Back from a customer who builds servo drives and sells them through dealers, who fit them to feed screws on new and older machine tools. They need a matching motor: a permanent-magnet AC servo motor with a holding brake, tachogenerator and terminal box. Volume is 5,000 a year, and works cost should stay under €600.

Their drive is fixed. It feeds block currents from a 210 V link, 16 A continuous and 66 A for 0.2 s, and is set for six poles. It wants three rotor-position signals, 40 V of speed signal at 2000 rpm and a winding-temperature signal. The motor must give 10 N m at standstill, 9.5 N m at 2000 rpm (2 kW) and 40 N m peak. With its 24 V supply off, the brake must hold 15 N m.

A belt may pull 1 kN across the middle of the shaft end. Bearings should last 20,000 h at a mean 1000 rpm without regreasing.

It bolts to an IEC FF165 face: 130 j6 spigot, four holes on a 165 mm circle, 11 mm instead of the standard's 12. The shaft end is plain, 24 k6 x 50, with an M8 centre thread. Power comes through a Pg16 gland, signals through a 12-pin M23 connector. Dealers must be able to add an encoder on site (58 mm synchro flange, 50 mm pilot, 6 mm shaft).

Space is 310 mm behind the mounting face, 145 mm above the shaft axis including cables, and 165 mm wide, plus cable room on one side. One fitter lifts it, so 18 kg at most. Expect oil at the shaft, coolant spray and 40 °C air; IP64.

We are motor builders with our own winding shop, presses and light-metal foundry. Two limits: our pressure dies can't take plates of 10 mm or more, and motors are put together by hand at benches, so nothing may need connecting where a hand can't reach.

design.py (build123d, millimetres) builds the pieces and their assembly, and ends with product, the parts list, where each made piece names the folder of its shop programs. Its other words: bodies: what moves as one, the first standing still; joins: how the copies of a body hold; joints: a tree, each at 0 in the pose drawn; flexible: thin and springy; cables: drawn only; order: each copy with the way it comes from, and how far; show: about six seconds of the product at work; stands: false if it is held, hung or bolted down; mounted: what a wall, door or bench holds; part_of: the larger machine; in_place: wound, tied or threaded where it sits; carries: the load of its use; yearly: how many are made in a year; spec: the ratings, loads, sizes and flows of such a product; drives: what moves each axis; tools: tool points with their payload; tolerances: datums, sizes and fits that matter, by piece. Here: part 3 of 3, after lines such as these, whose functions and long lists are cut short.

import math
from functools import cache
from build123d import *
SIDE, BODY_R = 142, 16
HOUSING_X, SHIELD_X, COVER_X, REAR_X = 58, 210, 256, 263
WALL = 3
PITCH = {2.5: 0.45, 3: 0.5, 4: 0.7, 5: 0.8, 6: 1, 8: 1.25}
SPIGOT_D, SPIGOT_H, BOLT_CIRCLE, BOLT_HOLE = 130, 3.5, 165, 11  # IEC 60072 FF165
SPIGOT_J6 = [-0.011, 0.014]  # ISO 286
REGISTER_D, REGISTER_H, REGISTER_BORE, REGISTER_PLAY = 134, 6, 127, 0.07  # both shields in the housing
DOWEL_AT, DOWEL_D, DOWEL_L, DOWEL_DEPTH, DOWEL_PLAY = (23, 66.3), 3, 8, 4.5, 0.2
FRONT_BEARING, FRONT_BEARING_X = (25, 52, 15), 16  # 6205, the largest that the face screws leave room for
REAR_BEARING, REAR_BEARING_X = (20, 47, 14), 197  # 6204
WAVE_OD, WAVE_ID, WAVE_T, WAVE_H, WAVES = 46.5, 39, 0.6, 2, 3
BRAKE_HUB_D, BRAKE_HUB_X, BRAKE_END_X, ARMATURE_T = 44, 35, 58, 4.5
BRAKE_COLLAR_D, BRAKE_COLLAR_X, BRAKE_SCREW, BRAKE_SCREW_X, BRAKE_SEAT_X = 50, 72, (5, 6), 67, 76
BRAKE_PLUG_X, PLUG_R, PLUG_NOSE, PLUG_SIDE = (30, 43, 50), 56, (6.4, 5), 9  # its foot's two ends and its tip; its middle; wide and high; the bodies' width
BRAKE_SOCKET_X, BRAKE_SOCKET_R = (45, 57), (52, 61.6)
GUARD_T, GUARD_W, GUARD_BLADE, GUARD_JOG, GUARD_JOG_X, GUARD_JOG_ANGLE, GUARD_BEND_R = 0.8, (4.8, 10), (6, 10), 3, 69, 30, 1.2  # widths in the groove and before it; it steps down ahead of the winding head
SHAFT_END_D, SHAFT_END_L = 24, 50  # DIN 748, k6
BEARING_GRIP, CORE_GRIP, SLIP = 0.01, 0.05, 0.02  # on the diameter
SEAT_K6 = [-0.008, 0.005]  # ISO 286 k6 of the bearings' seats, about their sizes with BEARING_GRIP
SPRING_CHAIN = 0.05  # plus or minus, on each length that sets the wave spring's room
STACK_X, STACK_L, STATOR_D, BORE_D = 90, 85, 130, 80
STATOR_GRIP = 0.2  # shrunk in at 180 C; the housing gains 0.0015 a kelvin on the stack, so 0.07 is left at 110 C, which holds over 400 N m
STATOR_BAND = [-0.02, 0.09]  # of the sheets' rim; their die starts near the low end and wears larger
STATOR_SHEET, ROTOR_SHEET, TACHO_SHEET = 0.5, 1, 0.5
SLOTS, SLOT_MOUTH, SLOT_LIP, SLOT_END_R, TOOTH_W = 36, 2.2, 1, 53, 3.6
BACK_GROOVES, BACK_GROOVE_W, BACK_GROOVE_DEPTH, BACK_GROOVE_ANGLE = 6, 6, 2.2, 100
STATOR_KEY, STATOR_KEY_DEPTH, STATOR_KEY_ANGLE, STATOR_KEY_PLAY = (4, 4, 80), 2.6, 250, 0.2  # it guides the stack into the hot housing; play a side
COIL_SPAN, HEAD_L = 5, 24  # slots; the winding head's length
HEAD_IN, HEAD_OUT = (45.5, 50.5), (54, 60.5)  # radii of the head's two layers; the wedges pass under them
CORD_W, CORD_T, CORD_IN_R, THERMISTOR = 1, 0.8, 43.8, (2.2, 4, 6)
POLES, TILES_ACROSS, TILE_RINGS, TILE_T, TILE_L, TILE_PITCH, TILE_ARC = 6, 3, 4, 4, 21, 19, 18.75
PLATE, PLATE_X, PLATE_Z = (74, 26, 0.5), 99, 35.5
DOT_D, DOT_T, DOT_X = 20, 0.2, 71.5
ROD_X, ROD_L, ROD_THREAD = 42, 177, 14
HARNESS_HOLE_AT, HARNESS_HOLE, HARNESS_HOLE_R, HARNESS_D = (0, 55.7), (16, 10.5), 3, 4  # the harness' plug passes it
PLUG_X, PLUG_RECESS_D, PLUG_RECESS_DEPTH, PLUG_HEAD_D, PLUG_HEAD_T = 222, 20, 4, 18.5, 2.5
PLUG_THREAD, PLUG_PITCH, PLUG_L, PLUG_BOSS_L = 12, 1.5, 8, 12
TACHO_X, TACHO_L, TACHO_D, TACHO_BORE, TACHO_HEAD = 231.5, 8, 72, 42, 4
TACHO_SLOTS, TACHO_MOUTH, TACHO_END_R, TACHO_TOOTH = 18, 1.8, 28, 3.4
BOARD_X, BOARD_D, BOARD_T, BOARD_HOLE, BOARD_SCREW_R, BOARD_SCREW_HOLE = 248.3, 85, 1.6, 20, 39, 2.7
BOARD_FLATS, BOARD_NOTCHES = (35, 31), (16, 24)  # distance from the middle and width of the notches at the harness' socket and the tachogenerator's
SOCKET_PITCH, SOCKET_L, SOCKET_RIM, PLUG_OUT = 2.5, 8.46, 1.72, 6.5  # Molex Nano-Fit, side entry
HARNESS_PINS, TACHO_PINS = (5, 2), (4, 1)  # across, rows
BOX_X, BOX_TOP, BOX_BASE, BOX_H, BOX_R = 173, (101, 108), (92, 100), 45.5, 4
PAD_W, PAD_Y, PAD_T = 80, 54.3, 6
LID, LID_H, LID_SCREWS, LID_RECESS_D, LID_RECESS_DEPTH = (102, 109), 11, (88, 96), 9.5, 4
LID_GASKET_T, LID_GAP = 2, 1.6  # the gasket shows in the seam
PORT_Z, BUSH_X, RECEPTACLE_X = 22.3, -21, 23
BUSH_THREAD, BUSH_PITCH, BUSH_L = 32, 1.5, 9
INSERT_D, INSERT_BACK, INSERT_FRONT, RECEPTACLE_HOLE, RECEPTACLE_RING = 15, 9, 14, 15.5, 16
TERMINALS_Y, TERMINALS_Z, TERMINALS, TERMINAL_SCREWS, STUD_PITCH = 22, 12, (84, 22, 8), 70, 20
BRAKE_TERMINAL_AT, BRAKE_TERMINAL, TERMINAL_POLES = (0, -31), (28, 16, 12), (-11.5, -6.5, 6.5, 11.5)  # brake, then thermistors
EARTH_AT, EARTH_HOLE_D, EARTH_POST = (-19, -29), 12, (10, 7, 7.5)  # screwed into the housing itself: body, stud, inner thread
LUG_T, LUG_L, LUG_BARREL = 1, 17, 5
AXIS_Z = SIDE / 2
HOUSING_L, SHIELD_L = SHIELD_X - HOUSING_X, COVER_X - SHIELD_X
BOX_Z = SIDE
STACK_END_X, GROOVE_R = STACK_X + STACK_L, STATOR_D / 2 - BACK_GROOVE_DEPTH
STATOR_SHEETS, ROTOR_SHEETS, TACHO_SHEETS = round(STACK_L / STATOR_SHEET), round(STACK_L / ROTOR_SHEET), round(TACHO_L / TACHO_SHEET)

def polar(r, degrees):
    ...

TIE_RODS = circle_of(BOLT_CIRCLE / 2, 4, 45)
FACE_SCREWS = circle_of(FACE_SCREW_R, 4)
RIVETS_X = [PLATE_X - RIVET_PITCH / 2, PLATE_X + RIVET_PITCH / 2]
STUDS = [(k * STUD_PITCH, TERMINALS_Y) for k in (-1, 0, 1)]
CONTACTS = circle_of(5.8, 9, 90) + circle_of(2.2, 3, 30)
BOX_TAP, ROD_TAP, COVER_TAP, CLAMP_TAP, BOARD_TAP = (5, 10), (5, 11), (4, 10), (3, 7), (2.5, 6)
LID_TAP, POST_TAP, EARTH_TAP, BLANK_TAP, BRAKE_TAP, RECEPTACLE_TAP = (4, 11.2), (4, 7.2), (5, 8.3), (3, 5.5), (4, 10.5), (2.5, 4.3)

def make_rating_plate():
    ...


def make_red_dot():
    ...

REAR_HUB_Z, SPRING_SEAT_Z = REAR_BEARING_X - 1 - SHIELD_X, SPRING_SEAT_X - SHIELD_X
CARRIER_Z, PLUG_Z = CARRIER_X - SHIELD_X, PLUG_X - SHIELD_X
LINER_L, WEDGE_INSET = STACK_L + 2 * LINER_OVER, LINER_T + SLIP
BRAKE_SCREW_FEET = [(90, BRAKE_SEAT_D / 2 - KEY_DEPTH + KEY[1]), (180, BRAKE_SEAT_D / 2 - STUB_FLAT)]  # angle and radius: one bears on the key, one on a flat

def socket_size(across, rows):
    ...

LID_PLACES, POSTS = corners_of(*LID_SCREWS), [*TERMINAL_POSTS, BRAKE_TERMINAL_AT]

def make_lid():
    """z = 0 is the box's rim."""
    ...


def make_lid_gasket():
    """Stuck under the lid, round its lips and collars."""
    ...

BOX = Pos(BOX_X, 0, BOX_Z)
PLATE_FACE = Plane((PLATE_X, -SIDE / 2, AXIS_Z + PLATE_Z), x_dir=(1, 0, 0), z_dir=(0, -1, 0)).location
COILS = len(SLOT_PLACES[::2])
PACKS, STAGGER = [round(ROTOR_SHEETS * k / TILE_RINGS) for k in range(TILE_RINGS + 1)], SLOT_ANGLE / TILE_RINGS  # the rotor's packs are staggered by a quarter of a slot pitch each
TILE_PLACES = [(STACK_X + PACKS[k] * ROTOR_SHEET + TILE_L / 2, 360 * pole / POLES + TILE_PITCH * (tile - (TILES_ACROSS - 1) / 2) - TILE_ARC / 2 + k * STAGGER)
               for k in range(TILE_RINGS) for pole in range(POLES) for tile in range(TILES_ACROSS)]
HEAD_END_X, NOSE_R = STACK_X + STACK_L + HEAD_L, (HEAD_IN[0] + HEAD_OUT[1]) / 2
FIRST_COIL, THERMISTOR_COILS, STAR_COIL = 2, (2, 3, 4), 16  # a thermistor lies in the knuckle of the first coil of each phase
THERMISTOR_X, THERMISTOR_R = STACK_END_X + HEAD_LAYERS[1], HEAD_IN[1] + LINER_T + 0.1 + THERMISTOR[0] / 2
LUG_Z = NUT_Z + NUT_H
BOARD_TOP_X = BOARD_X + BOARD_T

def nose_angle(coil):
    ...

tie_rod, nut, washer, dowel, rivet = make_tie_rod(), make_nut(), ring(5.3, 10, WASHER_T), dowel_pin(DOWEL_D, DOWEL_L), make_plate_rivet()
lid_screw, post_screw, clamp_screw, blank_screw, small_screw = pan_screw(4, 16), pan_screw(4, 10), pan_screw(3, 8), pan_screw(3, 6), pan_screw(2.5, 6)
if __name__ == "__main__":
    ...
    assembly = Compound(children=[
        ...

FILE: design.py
        BOX * Pos(0, 0, BOX_H + LID_GAP - LID_GASKET_T) * make_lid_gasket(),  # Lid gasket-1
        BOX * Pos(0, 0, BOX_H) * make_lid(),  # Lid-1
        *[BOX * Pos(x, y, BOX_H + LID_H - LID_RECESS_DEPTH) * lid_screw for x, y in LID_PLACES],  # Lid screw
        PLATE_FACE * make_rating_plate(),  # Rating plate-1
        *[PLATE_FACE * Pos(x - PLATE_X, 0, PLATE[2]) * rivet for x in RIVETS_X],  # Plate rivet
        Pos(DOT_X, 0, SIDE) * make_red_dot(),  # Red dot-1
    ])


# ---------------------------------------------------------------- product
PAINT, ZINC = "#5b6682 paint", "zinc steel"
FRONT, REAR, ABOVE, BELOW, NEAR = [-1, 0, 0], [1, 0, 0], [0, 0, 1], [0, 0, -1], [0, -1, 0]
BRAKE_NAME = "permanent-magnet single-disc holding brake, 24 V 22 W, 18 N m, with its plug"
SOCKET_NAME = "latching connector, gilded, 125 C, Molex Nano-Fit"
RECEPTACLE_NAME = "M23 flange receptacle, 12 pins"


def made(name, material, finish, **more):
    return {name: {"folder": name.lower().replace(" ", "_"), "material": material, "finish": finish, **more}}


def thread(male, d, pitch, start, end):
    return {"male": male, "d": d, "pitch": pitch, "from": list(start), "to": list(end)}


def bearing_seat(bearing, x):
    """A point in the middle of a bearing's seat on the shaft."""
    return [(bearing[0] + BEARING_GRIP) / 2, 0, x + bearing[2] / 2]


def dowel_wall(d, z):
    """A point on the wall of a dowel's hole."""
    return [DOWEL_AT[0] + d / 2, DOWEL_AT[1], z]


def copies(name, count, first=1):
    return [f"{name}-{k}" for k in range(first, first + count)]


def put(names, way, travel):
    return {"put": [names] if isinstance(names, str) else names, "from": way, "travel": travel}


def stacked(names, way, travel):
    return [put(name, way, travel) for name in names]


def bonded(names):
    return [[a, b, "glue"] for a, b in zip(names, names[1:])]


def on_axis(r, angle, x, way):
    """A point of a cable, by radius, angle and station; way: outward, round and rearward."""
    (y, z), (out_y, out_z) = polar(r, angle), polar(1, angle)
    return ["frame", [x, y, AXIS_Z + z], [way[2], way[0] * out_y - way[1] * out_z, way[0] * out_z + way[1] * out_y]]


def in_motor(x, y, z, way):
    return ["frame", [x, y, AXIS_Z + z], list(way)]


def in_box(x, y, z, way):
    return ["frame", [BOX_X + x, y, BOX_Z + z], list(way)]


def lead(d, colour, *points):
    return {"d": d, "finish": f"{colour} rubber", "through": list(points)}


def phase_lead(colour, x, y, stud, *between):
    start = math.sqrt(HEAD_OUT[1] ** 2 - y ** 2) - 0.5
    end = in_box(stud[0], stud[1] - LUG_L, LUG_Z + LUG_BARREL / 2, (0, 1, 0))
    return lead(3.4, colour, in_motor(x, y, start, ABOVE), in_box(x - BOX_X, y, -2, ABOVE), *between, end)


def terminal_port(pole, side):
    """A lead's last two points, at the rear (side 1) or the front of a pole of the terminal block."""
    x, y, z = BRAKE_TERMINAL_AT[0] + side * BRAKE_TERMINAL[1] / 2, BRAKE_TERMINAL_AT[1] + TERMINAL_POLES[pole], TERMINALS_Z + 4.5
    return [in_box(x - side * depth, y, z, (-side, 0, 0)) for depth in (0, 2)]


def brake_lead(colour, pole):
    """Laid on the guard and bonded in with the winding's resin, before the stator goes into the housing."""
    side, d = 2 * pole - 1, 1.3
    angle, groove, rise = BACK_GROOVE_ANGLE + 0.63 * side, GROOVE_R + GUARD_T + d / 2, STACK_END_X + 5.5
    y = polar(groove, angle)[0]
    return lead(d, colour, on_axis(PLUG_R, angle + side, BRAKE_SOCKET_X[1], (0, 0, 1)), on_axis(PLUG_R + 2, angle + 4.5 * side, GUARD_JOG_X - 6.5, (2, 1.5 * side, 1)),
                on_axis(63.4, angle + 4.5 * side, GUARD_JOG_X - 3, (0.8, -0.8 * side, 1)), on_axis(groove, angle + 0.5 * side, GUARD_JOG_X + 3, (0, -0.2 * side, 1)),
                on_axis(groove, angle, STACK_X - 6, (0, 0, 1)), on_axis(groove, angle, STACK_END_X, (0, 0, 1)),
                in_motor(rise, y, AXIS_Z - 2, ABOVE), in_box(rise - BOX_X, y, WALL + 1, ABOVE),
                in_box(14 - side, BRAKE_TERMINAL_AT[1] + TERMINAL_POLES[pole] + 6, TERMINALS_Z + 1, (0, -1, 0.4)), *terminal_port(pole, 1))


def thermistor_point(coil, aside, back, way):
    return on_axis(THERMISTOR_R, nose_angle(THERMISTOR_COILS[coil]) + aside, THERMISTOR_X - THERMISTOR[2] - back, way)


def thermistor_link(coil):
    """To the next thermistor, between the head's layers."""
    return lead(1, "white", thermistor_point(coil, 1, 0, (0, 0, -1)), thermistor_point(coil, 10, 2.5, (0, 1, 0)), thermistor_point(coil + 1, -1, 0, (0, 0, 1)))


def thermistor_lead(pole, coil, *start):
    """Out of the winding head over a tooth, and up through the window to the terminal block."""
    angle, x = nose_angle(THERMISTOR_COILS[coil]), STACK_END_X + 2.5
    y = polar(62, angle)[0]
    return lead(1, "white", *start, thermistor_point(coil, 0, 7, (0, 0, -1)), on_axis(56, angle, x, (1, 0, 0)), on_axis(62, angle, x, (1, 0, 0)),
                in_box(x + 1 - BOX_X, 0.9 * y - 1, 0, ABOVE), in_box(-4, y / 4 - 9, 9, (-1, -0.2, 0.4)),
                in_box(-10 - pole, BRAKE_TERMINAL_AT[1] + TERMINAL_POLES[pole] + 4, TERMINALS_Z + 3.5, (0, -1, 0.2)), *terminal_port(pole, -1))


def monitor_lead(pole):
    """From the receptacle to the thermistors' poles of the terminal block."""
    return lead(1, "white", in_box(RECEPTACLE_X - 4.5, INSERT_BACK - PAD_Y, PORT_Z + 3 * pole - 7.5, (0, 1, 0)),
                in_box(14 + pole, BRAKE_TERMINAL_AT[1] + TERMINAL_POLES[pole] - 6, TERMINALS_Z + 6, (0, 1, -0.2)), *terminal_port(pole, 1))

def tacho_lead(pin):
    y, mouth = (pin - (TACHO_PINS[0] - 1) / 2) * SOCKET_PITCH, BOARD_FLATS[1] + PLUG_OUT
    aside, x = math.copysign(11.6 - abs(y), y), BOARD_TOP_X + socket_size(*TACHO_PINS)[1] / 2
    return lead(0.9, "yellow", in_motor(TACHO_X + TACHO_L + TACHO_HEAD, aside, -TACHO_END_R - 1.5, REAR), in_motor(BOARD_X, aside, -BOARD_FLATS[1] - 1.5, (1, 0, -0.6)),
                in_motor(x, aside, -mouth - 1, (0, 0, -1)), in_motor(x, (aside + y) / 2, -mouth - 1 - abs(aside - y) / 2, (0, -y, 0)), in_motor(x, y, -mouth, ABOVE))


def jumper(coil):
    """From a coil to the next of its phase, round the inside of the winding head."""
    angle, x, r = nose_angle(coil) - 2, HEAD_END_X - 5 - 2 * (coil % 3), HEAD_IN[0]
    return lead(1.8, "brown", on_axis(r, angle, x, (-0.6, 1, 0)), *[on_axis(CORD_IN_R - 1, angle + turn, x, (0, 1, 0)) for turn in (11, 32, 52)],
                on_axis(r, angle + 360 / POLES + 2, x, (0.6, 1, 0)))


def star_lead(step):
    angle, x = nose_angle(STAR_COIL), HEAD_END_X + 2
    return lead(2, "brown", on_axis(NOSE_R + 1.8 * (step - 2), angle + 20 * step, HEAD_END_X, (0, -0.5, 1)), on_axis(NOSE_R + 1.8 * (step - 2), angle + 20 * step - 8, x + 0.3, (0, -1, 0)),
                *[on_axis(NOSE_R + 1.8 * (step - 2), angle + 20 * k, x + 0.5, (0, -1, 0)) for k in range(step - 1, 0, -1)], on_axis(NOSE_R + 1.8 * (step - 2), angle + 5, x, (0, -1, 0)))


STATOR, CORE, TACHO = copies("Stator lamination", STATOR_SHEETS), copies("Rotor lamination", ROTOR_SHEETS), copies("Tacho lamination", TACHO_SHEETS)
LINERS, WEDGES, WINDING, TILES = copies("Slot liner", SLOTS), copies("Slot wedge", SLOTS), copies("Stator coil", COILS), copies("Magnet tile", len(TILE_PLACES))
RING_TILES = POLES * TILES_ACROSS
JOINT_R = (REGISTER_D + SIDE) / 4  # the middle of the joint faces between housing and shields
THERMISTORS, PAPERS, LACINGS = copies("Thermistor", len(THERMISTOR_COILS)), copies("Phase paper", 2), copies("Lacing", 2)
RECEPTACLE_PARTS = ["Receptacle body-1", "Receptacle sleeve-1", "Receptacle insert-1", *copies("Receptacle pin", len(CONTACTS))]

product = {
    "name": "AC servo motor",
    "yearly": 5000,
    "pieces": {
        **made("Front shield", "aluminium A356", "aluminium", inside=PAINT),  # painted outside, but for the face of its flange
        **made("Housing", "aluminium 6063-T6", PAINT),
        **made("Rear shield", "aluminium A380", PAINT, threads=[
            *[thread(False, ROD_TAP[0], PITCH[ROD_TAP[0]], (x, y, 0), (x, y, ROD_TAP[1])) for x, y in TIE_RODS],
            thread(False, PLUG_THREAD, PLUG_PITCH, (PLUG_RECESS_DEPTH - SIDE / 2, 0, PLUG_Z), (PLUG_BOSS_L - SIDE / 2, 0, PLUG_Z))]),
        **made("Rear cover", "aluminium A380", PAINT),
        **made("Encoder blank", "aluminium 5052-H32", PAINT),
        **made("Terminal box", "aluminium A380", PAINT, threads=[thread(False, BUSH_THREAD, BUSH_PITCH, (BUSH_X, -PAD_Y, PORT_Z), (BUSH_X, BUSH_L - 1.5 - PAD_Y, PORT_Z))]),
        **made("Lid", "aluminium A380", PAINT),
        **made("Shaft", "steel C45", "steel"),
        **made("Tie rod", "alloy steel 42CrMo4", PAINT, threads=[thread(True, ROD_TAP[0], PITCH[ROD_TAP[0]], (0, 0, z), (0, 0, z + ROD_THREAD)) for z in (0, ROD_L - ROD_THREAD)]),
        # The strip of all laminations comes with insulating bonding varnish on both faces
        **made("Stator lamination", "electrical steel M400-50A", "steel"),
        **made("Rotor lamination", "steel DC01", "steel"),
        **made("Tacho lamination", "electrical steel M400-50A", "steel"),
        **made("Slot liner", "PET", "white plastic"),
        **made("Slot wedge", "PET", "white plastic"),
        **made("Lead guard", "stainless steel 304", "steel"),
        **made("Balance ring", "aluminium 5052-H32", "aluminium"),
        **made("Feedback hub", "free-cutting steel 11SMnPb30", ZINC),
        **made("Feedback carrier", "aluminium 6061-T6", "aluminium"),
        **made("Carrier clamp", "steel DC01", ZINC),
        **made("Hall board", "FR4", "green plastic"),
        **made("Terminal board", "bakelite", "brown plastic"),
        **made("Entry bush", "brass C360", PAINT, inside="nickel", threads=[thread(True, BUSH_THREAD, BUSH_PITCH, (0, 0, 0), (0, 0, -BUSH_L))]),
        **made("Side plug", "brass C360", PAINT, threads=[thread(True, PLUG_THREAD, PLUG_PITCH, (0, 0, 0), (0, 0, -PLUG_L))]),
        **made("Rating plate", "aluminium 5052-H32", "aluminium"),
        **made("Red dot", "PVC", "#f0404a plastic"),
        **made("Box gasket", "rubber NBR", "black rubber"),
        **made("Lid gasket", "rubber NBR", "black rubber"),
        **made("Cover gasket", "rubber NBR", "black rubber"),
        # Only wire, tape, cord and resin are bought: the maker winds and applies them
        "Stator coil": {"bought": "enamelled copper winding wire 3 x 1.0 mm, class F, 11 turns, 16 A", "material": "copper", "finish": "copper", "grams": 83},
        "Phase paper": {"bought": "aramid phase paper tape 12 x 0.25, class H", "material": "aramid paper", "finish": "white plastic", "grams": 1},
        "Lacing": {"bought": "braided glass-fibre lacing cord 1 mm", "material": "glass fibre", "finish": "white plastic", "grams": 2},
        "Tacho insulation": {"bought": "epoxy coating resin for slot insulation, class F", "material": "resin", "finish": "blue plastic", "grams": 2},
        "Tacho winding": {"bought": "enamelled copper winding wire 0.3 mm, three phases of 475 turns, 40 V", "material": "copper", "finish": "copper", "grams": 72},
        "Bandage": {"bought": "resin-impregnated glass-fibre banding tape, two layers", "material": "glass fibre", "finish": "#d8c98e plastic", "grams": 19},
        "Magnet tile": {"bought": "SmCo arc magnet R39 x R35 x 21, 1.05 T", "material": "samarium-cobalt", "finish": "nickel", "grams": 8.5},
        "Tacho magnet": {"bought": "six-pole SmCo ring magnet 41 x 35 x 6.4, with a flat in its bore", "material": "samarium-cobalt", "finish": "nickel", "grams": 19},
        "Hall magnet": {"bought": "six-pole SmCo ring magnet 38 x 24 x 3, with a flat in its bore", "material": "samarium-cobalt", "finish": "nickel", "grams": 17},
        "Thermistor": {"bought": "PTC thermistor 145 C, one of a triple set to DIN 44082", "finish": "blue plastic", "grams": 0.2},
        "Star point": {"bought": "insulated crimp splice 10 mm2", "material": "copper", "finish": "yellow plastic", "grams": 2},
        "Brake body": {"bought": BRAKE_NAME, "material": "steel", "finish": ZINC, "grams": 900,
                       "threads": [thread(False, BRAKE_TAP[0], PITCH[BRAKE_TAP[0]], (x, y, 0), (x, y, BRAKE_TAP[1])) for x, y in FACE_SCREWS]},
        "Brake armature": {"bought": BRAKE_NAME, "material": "steel", "finish": "blackened steel", "grams": 580,
                           "threads": [thread(False, BRAKE_SCREW[0], PITCH[BRAKE_SCREW[0]], *[(*polar(radius, angle), BRAKE_SCREW_X - BRAKE_HUB_X) for radius in (BRAKE_COLLAR_D / 2, r + 0.8)])
                                       for angle, r in BRAKE_SCREW_FEET]},
        "Brake plug": {"bought": BRAKE_NAME, "material": "PPS-GF40", "finish": "black plastic", "grams": 3},
        "Brake socket": {"bought": "two-pole blind-mate socket with a slot for a 6 x 0.8 blade, 5 A, 200 C", "material": "PPS-GF40", "finish": "black plastic", "grams": 2},
        "Brake pin": {"bought": "ISO2338 4x12"},
        "Brake screw": {"bought": "ISO4026 M5x6"},
        "Brake key": {"bought": "parallel key DIN 6885 A 8 x 7 x 28", "material": "steel", "finish": "steel", "grams": 11},
        "Stator key": {"bought": "parallel key DIN 6885 A 4 x 4 x 80", "material": "steel", "finish": "steel", "grams": 10},
        "Bearing circlip": {"bought": "circlip DIN 471 25 x 1.2", "material": "spring steel", "finish": "blackened steel", "grams": 1.9, "flexible": True},
        # Both bearings are 2Z/C3: two shields, high-temperature grease for life, and the wider clearance that their k6 seats need
        "Front bearing inner": {"bought": "BEARING 6205"},
        "Front bearing outer": {"bought": "BEARING 6205"},
        "Rear bearing inner": {"bought": "BEARING 6204"},
        "Rear bearing outer": {"bought": "BEARING 6204"},
        "Wave spring": {"bought": "wave spring washer 46.5 x 39 x 0.6, three waves, for a 6204, 3.6 mm free, 85 N/mm", "material": "spring steel", "finish": "blackened steel", "grams": 2.4, "flexible": True},
        "Shaft seal": {"bought": "radial shaft seal DIN 3760 AS 25 x 35 x 7, FKM, greased", "material": "rubber FKM", "finish": "black rubber", "grams": 6},
        "Grommet": {"bought": "slit cable grommet for a 4 mm cable in a 16 x 10.5 hole", "material": "silicone", "finish": "black rubber", "grams": 1.3},
        "Shield ring": {"bought": "ORING 130x2"},
        "Plug ring": {"bought": "ORING 12x1.5"},
        "Bush ring": {"bought": "ORING 32x1.5"},
        "Receptacle ring": {"bought": "ORING 16x1.5"},
        "Blank ring": {"bought": "ORING 54x1.5"},
        "Face ring": {"bought": "copper sealing ring DIN 7603 A 4 x 8 x 1", "material": "copper", "finish": "copper", "grams": 0.3},
        "Dowel": {"bought": "ISO2338 3x8"},
        "Port ring": {"bought": "copper sealing ring DIN 7603 A 6 x 10 x 1", "material": "copper", "finish": "copper", "grams": 0.4},
        "Port screw": {"bought": "ISO4762 M6x8", "finish": PAINT},
        "Earth post": {"bought": "hexagon spacer M5 x 10, male and female, nickel-plated", "material": "brass", "finish": "nickel", "grams": 4.5,
                       "threads": [thread(True, EARTH_TAP[0], PITCH[EARTH_TAP[0]], (0, 0, 0), (0, 0, -EARTH_POST[1])),
                                   thread(False, EARTH_TAP[0], PITCH[EARTH_TAP[0]], (0, 0, EARTH_POST[0]), (0, 0, EARTH_POST[0] - EARTH_POST[2]))]},
        # Screws and tie rods without a lock washer go in with thread locker, which the joins leave out
        "Box lock washer": {"bought": "serrated lock washer DIN 6798 A 5.3", "material": "spring steel", "finish": ZINC, "grams": 0.25},
        "Terminal lock washer": {"bought": "DIN137 M5"},
        "Tie washer": {"bought": "ISO7089 M5", "finish": PAINT},
        "Tie nut": {"bought": "ISO4032 M5", "finish": PAINT},
        "Face screw": {"bought": "ISO4762 M4x25", "finish": "brass"},  # steel, with yellow-passivated zinc
        "Cover screw": {"bought": "ISO4762 M4x16", "finish": PAINT},
        "Box screw": {"bought": "ISO4762 M5x12"},
        "Lid screw": {"bought": "ISO7045 M4x16", "finish": PAINT},
        "Post screw": {"bought": "ISO7045 M4x10"},
        "Clamp screw": {"bought": "ISO7045 M3x8"},
        "Blank screw": {"bought": "ISO7045 M3x6", "finish": PAINT},
        "Board screw": {"bought": "ISO7045 M2.5x6"},
        "Receptacle screw": {"bought": "ISO7045 M2.5x6", "finish": PAINT},
        "Earth screw": {"bought": "ISO7045 M5x8", "material": "brass", "finish": "brass"},
        "Set screw": {"bought": "ISO4026 M4x6"},
        "Stud": {"bought": "ISO4017 M5x20", "material": "brass", "finish": "brass"},
        "Stud nut": {"bought": "ISO4032 M5", "material": "brass", "finish": "brass"},
        "Terminal washer": {"bought": "ISO7089 M5", "material": "brass", "finish": "brass"},
        "Plate rivet": {"bought": "round-head grooved pin ISO 8746 2.5 x 5", "material": "steel", "finish": "nickel", "grams": 0.3},
        "Ring lug": {"bought": "ring terminal DIN 46234 5-2.5", "material": "copper", "finish": "tin", "grams": 1.5},
        "Brake terminal": {"bought": "four-pole screw terminal block 1.5 mm2, 16 A", "material": "PA6-GF30 V0", "finish": "white plastic", "grams": 9},
        "Harness socket": {"bought": f"{SOCKET_NAME} 105314 header, 2 x 5", "material": "PPS-GF40", "finish": "black plastic", "grams": 1.4},
        "Harness plug": {"bought": f"{SOCKET_NAME} 105308 plug, 2 x 5", "material": "PA6-GF30 V0", "finish": "black plastic", "grams": 1.2},
        "Tacho socket": {"bought": f"{SOCKET_NAME} 105313 header, 1 x 4", "material": "PPS-GF40", "finish": "black plastic", "grams": 0.6},
        "Tacho plug": {"bought": f"{SOCKET_NAME} 105307 plug, 1 x 4", "material": "PA6-GF30 V0", "finish": "black plastic", "grams": 0.5},
        "Receptacle body": {"bought": RECEPTACLE_NAME, "material": "zinc", "finish": PAINT, "grams": 16},
        "Receptacle sleeve": {"bought": RECEPTACLE_NAME, "material": "brass", "finish": "nickel", "grams": 10},
        "Receptacle insert": {"bought": RECEPTACLE_NAME, "material": "PBT-GF30 V0", "finish": "black plastic", "grams": 8},
        "Receptacle pin": {"bought": RECEPTACLE_NAME, "material": "brass", "finish": "gold", "grams": 0.13},
    },
    "bodies": {
        "frame": ["Housing-1"],
        "rotor": ["Shaft-1", *CORE, *TILES, *copies("Balance ring", 2), "Bandage-1", "Brake armature-1", "Brake key-1", *copies("Brake screw", 2),
                  "Front bearing inner-1", "Bearing circlip-1", "Rear bearing inner-1", "Feedback hub-1", "Set screw-1", "Tacho magnet-1", "Hall magnet-1"],
    },
    "joins": [
        # The stator is baked to a stack and shrunk into the housing. Resin bonds all that lies in and on it; each is joined to one neighbour
        *bonded(STATOR),
        *[[sheet, "Housing-1", "press"] for sheet in STATOR],
        *[[name, STATOR[0], "glue"] for name in LINERS],
        *[[wedge, liner, "glue"] for wedge, liner in zip(WEDGES, LINERS)],
        *[[name, LINERS[2 * k], "glue"] for k, name in enumerate(WINDING)],
        *[[name, WINDING[k], "glue"] for name, k in zip(THERMISTORS, THERMISTOR_COILS)],
        *[[name, WINDING[0], "glue"] for name in PAPERS],
        *[[name, sheet, "glue"] for name, sheet in zip(LACINGS, (STATOR[0], STATOR[-1]))],
        ["Lead guard-1", STATOR[0], "glue"],
        ["Stator key-1", STATOR[STATOR_SHEETS // 2], "press"],
        ["Brake socket-1", "Lead guard-1", "press"],
        ["Brake pin-1", "Brake body-1", "press"],
        ["Star point-1", WINDING[STAR_COIL], "glue"],
        # The rotor's sheets are baked to four packs under pressure, so that their bonding varnish holds each pack together on its way to the press
        *[join for first, end in zip(PACKS, PACKS[1:]) for join in bonded(CORE[first:end])],
        # The rotor's core is pressed on the shaft's knurl. A tile is bonded to every sheet under it and the bandage to every tile; each is joined to one
        *[[name, "Shaft-1", "press"] for name in CORE + copies("Balance ring", 2)],
        *[[name, CORE[int((x - STACK_X) / ROTOR_SHEET)], "glue"] for name, (x, _) in zip(TILES, TILE_PLACES)],
        ["Bandage-1", TILES[0], "glue"],
        *[[name, "Shaft-1", "press"] for name in ("Front bearing inner-1", "Rear bearing inner-1")],
        ["Bearing circlip-1", "Shaft-1", "snap"],
        ["Shaft seal-1", "Front shield-1", "press"],
        *[[name, "Housing-1", "press"] for name in copies("Dowel", 2) + copies("Plate rivet", 2)],
        *[[name, "Feedback hub-1", "glue"] for name in ("Tacho magnet-1", "Hall magnet-1")],
        *bonded(TACHO),
        [TACHO[0], "Feedback carrier-1", "glue"],
        ["Dowel-3", "Feedback carrier-1", "press"],
        ["Tacho insulation-1", TACHO[0], "glue"],
        ["Tacho winding-1", "Tacho insulation-1", "glue"],
        *[[f"{name} socket-1", "Hall board-1", "solder"] for name in ("Harness", "Tacho")],
        *[[f"{name} plug-1", f"{name} socket-1", "snap"] for name in ("Harness", "Tacho")],
        *[[name, "Receptacle body-1", "press"] for name in ("Receptacle sleeve-1", "Receptacle insert-1")],
        *[[name, "Receptacle insert-1", "press"] for name in copies("Receptacle pin", len(CONTACTS))],
        ["Box gasket-1", "Terminal box-1", "glue"], ["Lid gasket-1", "Lid-1", "glue"], ["Cover gasket-1", "Rear cover-1", "glue"],
        ["Red dot-1", "Housing-1", "glue"],
    ],
    "joints": [{"name": "shaft", "type": "hinge", "on": "frame", "moves": "rotor", "at": [0, 0, AXIS_Z], "axis": [1, 0, 0]}],
    # 66 turns a phase; with saturation and stagger, the mean over a commutation block is 9.95 N m at 16 A and 40.8 N m at 66 A; 130 V induced at 2000 rpm
    "drives": [{"joint": "shaft", "by": [STATOR[STATOR_SHEETS // 2], "Bandage-1"], "rated": 9.5, "peak": 40, "speed": 12000, "brake": True}],
    "tools": [{"on": "Shaft-1", "at": [-SHAFT_END_L / 2, 0, AXIS_Z], "payload_kg": 100}],  # the 1 kN that a belt may pull across the shaft end
    # Supplies, all from the drive in its cabinet, which has the fuses, and whose stop circuit slows the rotor, drops the brake and cuts the torque:
    #   210 V link, 16 A (66 A for 0.2 s): entry bush, studs U V W, three leads of 2.5 mm2, six coils in series for each phase, the star point;
    #     each coil is wound against its neighbour, which the bundles leave out
    #   protective earth: entry bush, earth screw, earth post on a bare spot face of the housing; box, shields and covers through bare faces and screws
    #   24 V, 0.9 A through the drive's brake relay and varistor: entry bush, terminal block, red and blue PTFE leads, socket, plug, brake coil
    #   15 V, 55 mA: receptacle, harness, Hall board; the three Hall signals return by the same harness
    #   tachogenerator, 40 V at rated speed: four leads, Hall board, harness, receptacle, the drive's speed input
    #   thermistors, one a phase, in series: white leads, terminal block, receptacle, the drive's temperature monitor
    # The harness comes made up on the receptacle: its plug passes the box's wall, the window and the rear shield's web
    "cables": [
        phase_lead("black", 186, 1, STUDS[0], in_box(1, -4, 13, (-1, -0.5, 0.5)), in_box(-14, -11, 21, (-1, 0.2, 0.5))),
        phase_lead("brown", 191, -6, STUDS[1], in_box(7, -10, 22, (-0.7, 0.3, 0.7))),
        phase_lead("grey", 194, -19, STUDS[2], in_box(STUDS[2][0], -17, 15, (0, 0.3, 1))),
        *[jumper(coil) for coil in range(FIRST_COIL, STAR_COIL + 1)],
        *[star_lead(step) for step in (1, 2, 3)],
        brake_lead("red", 1),
        brake_lead("blue", 0),
        *[thermistor_link(coil) for coil in (0, 1)],
        thermistor_lead(3, 1, thermistor_point(0, -1, 0, (0, 0, -1)), thermistor_point(0, 9, 4.2, (0, 1, 0))),
        thermistor_lead(2, 2, thermistor_point(2, 1, 0, (0, 0, -1))),
        *[monitor_lead(pole) for pole in (2, 3)],
        *[tacho_lead(pin) for pin in range(TACHO_PINS[0])],
        lead(HARNESS_D, "black", in_motor(BOARD_TOP_X + socket_size(*HARNESS_PINS)[1] / 2, 0, BOARD_FLATS[0] + PLUG_OUT, ABOVE), in_motor(BOARD_TOP_X - 11, *HARNESS_HOLE_AT, FRONT),
             in_motor(SHIELD_X + 8, *HARNESS_HOLE_AT, FRONT), in_motor(SHIELD_X + 1, *HARNESS_HOLE_AT, FRONT),
             in_motor(SHIELD_X - 11, -3, HARNESS_HOLE_AT[1] + 12, (0, -0.2, 1)), in_box(SHIELD_X - 11 - BOX_X, -5, 7, (0, -0.2, 1)),
             in_box(RECEPTACLE_X + 3, -25, PORT_Z, (-0.1, -1, 0)), in_box(RECEPTACLE_X, INSERT_BACK - PAD_Y, PORT_Z, NEAR)),
    ],
    "order": [
        {"group": "stator", "steps": [
            {"put": [STATOR[0]]}, *stacked(STATOR[1:], REAR, 10),
            put(LINERS, REAR, LINER_L + 5),
            # The coils are laid in through the open slots, a thermistor with the first of each phase; then the slots are wedged, and the heads papered and laced
            *[step for name, first, k in zip(THERMISTORS, (0, *(k + 1 for k in THERMISTOR_COILS)), THERMISTOR_COILS)
              for step in ({"put": WINDING[first:k + 1], "in_place": "wound"}, {"put": [name], "path": [[0.2 - THERMISTOR[2], 0, 0], [0, *polar(-20, nose_angle(k))]]})],
            {"put": WINDING[THERMISTOR_COILS[-1] + 1:], "in_place": "wound"}, put(WEDGES, REAR, LINER_L + HEAD_L),
            {"put": PAPERS, "in_place": "wound"}, {"put": LACINGS, "in_place": "tied"}, put("Star point-1", REAR, 10),
            put("Stator key-1", [0, *polar(1, STATOR_KEY_ANGLE)], 10), put("Lead guard-1", [0, *polar(1, BACK_GROOVE_ANGLE)], 10), put("Brake socket-1", FRONT, 15)]},
        {"group": "front", "steps": [{"put": ["Front shield-1"]}, put("Shaft seal-1", REAR, 70), put("Shield ring-1", REAR, 15)]},
        *[{"group": f"pack {k + 1}", "steps": [
            {"put": [CORE[first]]}, *stacked(CORE[first + 1:end], REAR, 5),
            *[put(TILES[k * RING_TILES + tile:(k + 1) * RING_TILES:TILES_ACROSS], FRONT, TILE_L + 4) for tile in range(TILES_ACROSS)]]}
          for k, (first, end) in enumerate(zip(PACKS, PACKS[1:]))],
        # The brake's halves come apart: its pin is pressed in on the bench, with the body's bare pole face on a flat anvil and the plug beside it
        {"group": "brake", "steps": [{"put": ["Brake body-1", "Brake plug-1"]}, put("Brake pin-1", FRONT, 15)]},
        {"group": "rotor", "steps": [
            {"put": ["Shaft-1"]}, put("Balance ring-2", FRONT, 230),
            *[put(f"@pack {k}", FRONT, SHAFT_END_L + STACK_X + PACKS[k] * ROTOR_SHEET + 2) for k in range(TILE_RINGS, 0, -1)],
            put("Balance ring-1", FRONT, 150), {"put": ["Bandage-1"], "in_place": "wound"},
            put("Brake key-1", ABOVE, 40), put("Brake armature-1", FRONT, 130), put("@brake", FRONT, 130),
            put(["Front bearing inner-1", "Front bearing outer-1"], FRONT, 90), put("Bearing circlip-1", FRONT, 75),
            put(["Rear bearing inner-1", "Rear bearing outer-1"], REAR, 70),
            # The closed brake turns with the shaft, so the shaft holds it while the shield finds its pin
            put("@front", FRONT, 125), put(copies("Face ring", 4), FRONT, 30), put(copies("Face screw", 4), FRONT, 50),
            put("Brake screw-1", ABOVE, 60), put("Brake screw-2", NEAR, 65)]},
        {"group": "rear", "steps": [{"put": ["Rear shield-1"]}, put("Wave spring-1", FRONT, 25), put("Shield ring-2", FRONT, 20)]},
        {"group": "hub", "steps": [{"put": ["Feedback hub-1"]}, put("Tacho magnet-1", FRONT, 25), put("Hall magnet-1", REAR, 10)]},
        {"group": "tacho", "steps": [{"put": [TACHO[0]]}, *stacked(TACHO[1:], REAR, 10),
                                     {"put": ["Tacho insulation-1"], "in_place": "poured"}, {"put": ["Tacho winding-1"], "in_place": "wound"}]},
        {"group": "board", "steps": [{"put": ["Hall board-1"]}, put(["Harness socket-1", "Tacho socket-1"], REAR, 10)]},
        {"group": "feedback", "steps": [{"put": ["Feedback carrier-1"]}, put("Dowel-3", NEAR, 12), put("@tacho", REAR, 30), put("@board", REAR, 15),
                                        put(copies("Board screw", 3), REAR, 15), put("Tacho plug-1", BELOW, 25)]},
        {"group": "terminals", "steps": [{"put": ["Terminal board-1"]}, put(copies("Stud", 3), BELOW, 30), put(copies("Stud nut", 3), ABOVE, 25)]},
        {"group": "box", "steps": [{"put": ["Terminal box-1"]}, put("Box gasket-1", BELOW, 10), put(["Bush ring-1", "Receptacle ring-1"], NEAR, 20),
                                   put("Entry bush-1", NEAR, 30), put(RECEPTACLE_PARTS, NEAR, 35), put(copies("Receptacle screw", 4), NEAR, 30)]},
        {"group": "cover", "steps": [{"put": ["Rear cover-1"]}, put("Cover gasket-1", FRONT, 10), put("Port ring-1", BELOW, 40), put("Port screw-1", BELOW, 45)]},
        {"group": "lid", "steps": [{"put": ["Lid-1"]}, put("Lid gasket-1", BELOW, 10)]},
        {"put": ["Housing-1"]},
        put("@stator", FRONT, 150), put("Dowel-1", FRONT, 10), put("Dowel-2", REAR, 10), put("Earth post-1", ABOVE, 15),
        # The box is wired while the housing is open at the rear, and the harness hangs out there
        put("@box", ABOVE, 20), put(copies("Box lock washer", 4), ABOVE, 50), put(copies("Box screw", 4), ABOVE, 60),
        put("@terminals", ABOVE, 45), put(copies("Post screw", 2), ABOVE, 45),
        put(copies("Ring lug", 3), ABOVE, 30), put(copies("Terminal washer", 4), ABOVE, 40), put(copies("Terminal lock washer", 4), ABOVE, 40),
        put([*copies("Stud nut", 3, 4), "Earth screw-1"], ABOVE, 45),
        put("Brake terminal-1", ABOVE, 45), put("Post screw-3", ABOVE, 45),
        put("@rotor", FRONT, 215), put("@rear", REAR, 70),
        put(copies("Tie rod", 4), FRONT, 230), put(copies("Tie washer", 4), FRONT, 60), put(copies("Tie nut", 4), FRONT, 60), put("Grommet-1", REAR, 50),
        put("@hub", REAR, 45), put("Set screw-1", NEAR, 75), put("@feedback", REAR, 40), put(copies("Carrier clamp", 3), REAR, 35), put(copies("Clamp screw", 3), REAR, 40),
        {"put": ["Harness plug-1"], "path": [[0, 0, 12], [12, 0, 0]]}, put("Plug ring-1", NEAR, 15), put("Side plug-1", NEAR, 20),
        put("@cover", REAR, 15), put(copies("Cover screw", 4), REAR, 25),
        put("Blank ring-1", REAR, 10), put("Encoder blank-1", REAR, 10), put(copies("Blank screw", 3), REAR, 15),
        put("@lid", ABOVE, 15), put(copies("Lid screw", 4), ABOVE, 25),
        put("Rating plate-1", NEAR, 10), put(copies("Plate rivet", 2), NEAR, 12), put("Red dot-1", ABOVE, 10),
    ],
    "show": [{"move": {"shaft": 720}, "seconds": 2}, {"move": {"shaft": 810}, "seconds": 0.8}, {"move": {"shaft": 900}, "seconds": 0.8}, {"move": {"shaft": 0}, "seconds": 2.4}],
    "tolerances": {
        # The rear bearing's shoulder is placed from the front bearing's
        "Shaft": {"features": [*[{"at": bearing_seat(*bearing), "size": SEAT_K6} for bearing in ((FRONT_BEARING, FRONT_BEARING_X), (REAR_BEARING, REAR_BEARING_X))],
                               {"at": [REAR_BEARING[0] / 2 + 1.5, 0, REAR_BEARING_X], "place": SPRING_CHAIN}]},
        "Front shield": {"datums": [[0, JOINT_R, HOUSING_X], [(REGISTER_D - REGISTER_PLAY) / 2, 0, HOUSING_X + REGISTER_H - 1], dowel_wall(DOWEL_D + DOWEL_PLAY, HOUSING_X - 2)],
                         "features": [{"at": [SPIGOT_D / 2, 0, -SPIGOT_H / 2], "size": SPIGOT_J6},
                                      {"at": [FRONT_BEARING[1] / 2 - 2, 0, FRONT_BEARING_X], "place": SPRING_CHAIN}]},
        "Housing": {"datums": [[0, JOINT_R, 0], [REGISTER_D / 2, 0, REGISTER_H / 2], dowel_wall(DOWEL_D, 2)], "features": [{"at": [0, JOINT_R, HOUSING_L], "place": SPRING_CHAIN}]},
        "Rear shield": {"datums": [[0, JOINT_R, 0], [(REGISTER_D - REGISTER_PLAY) / 2, 0, 1 - REGISTER_H], dowel_wall(DOWEL_D + DOWEL_PLAY, 2)],
                        "features": [{"at": [WAVE_ID / 2, 0, SPRING_SEAT_Z], "place": SPRING_CHAIN}]},
        "Stator lamination": {"features": [{"at": [(STATOR_D + STATOR_GRIP) / 2, 0, STATOR_SHEET / 2], "size": STATOR_BAND}]},
    },
    "carries": [{"on": ["Shaft-1"], "newtons": 1000}],
    "stands": False,
    "mounted": ["Front shield-1"],
    "part_of": "machine tool feed axis",
    "spec": {
        "grams": 15000, "size": [331, 146, 199], "volts": 210, "watts": 2000, "ip": 64,
        "mates": [["Front shield-1", "PCD 165"], ["Shaft-1", "M8"]],
        "loads": [{"on": "Shaft-1", "newtons": 1000, "way": [0, 0, -1], "at": [-SHAFT_END_L / 2, 0, AXIS_Z]}, {"joint": "shaft", "newton_metres": 40}],
    },
}
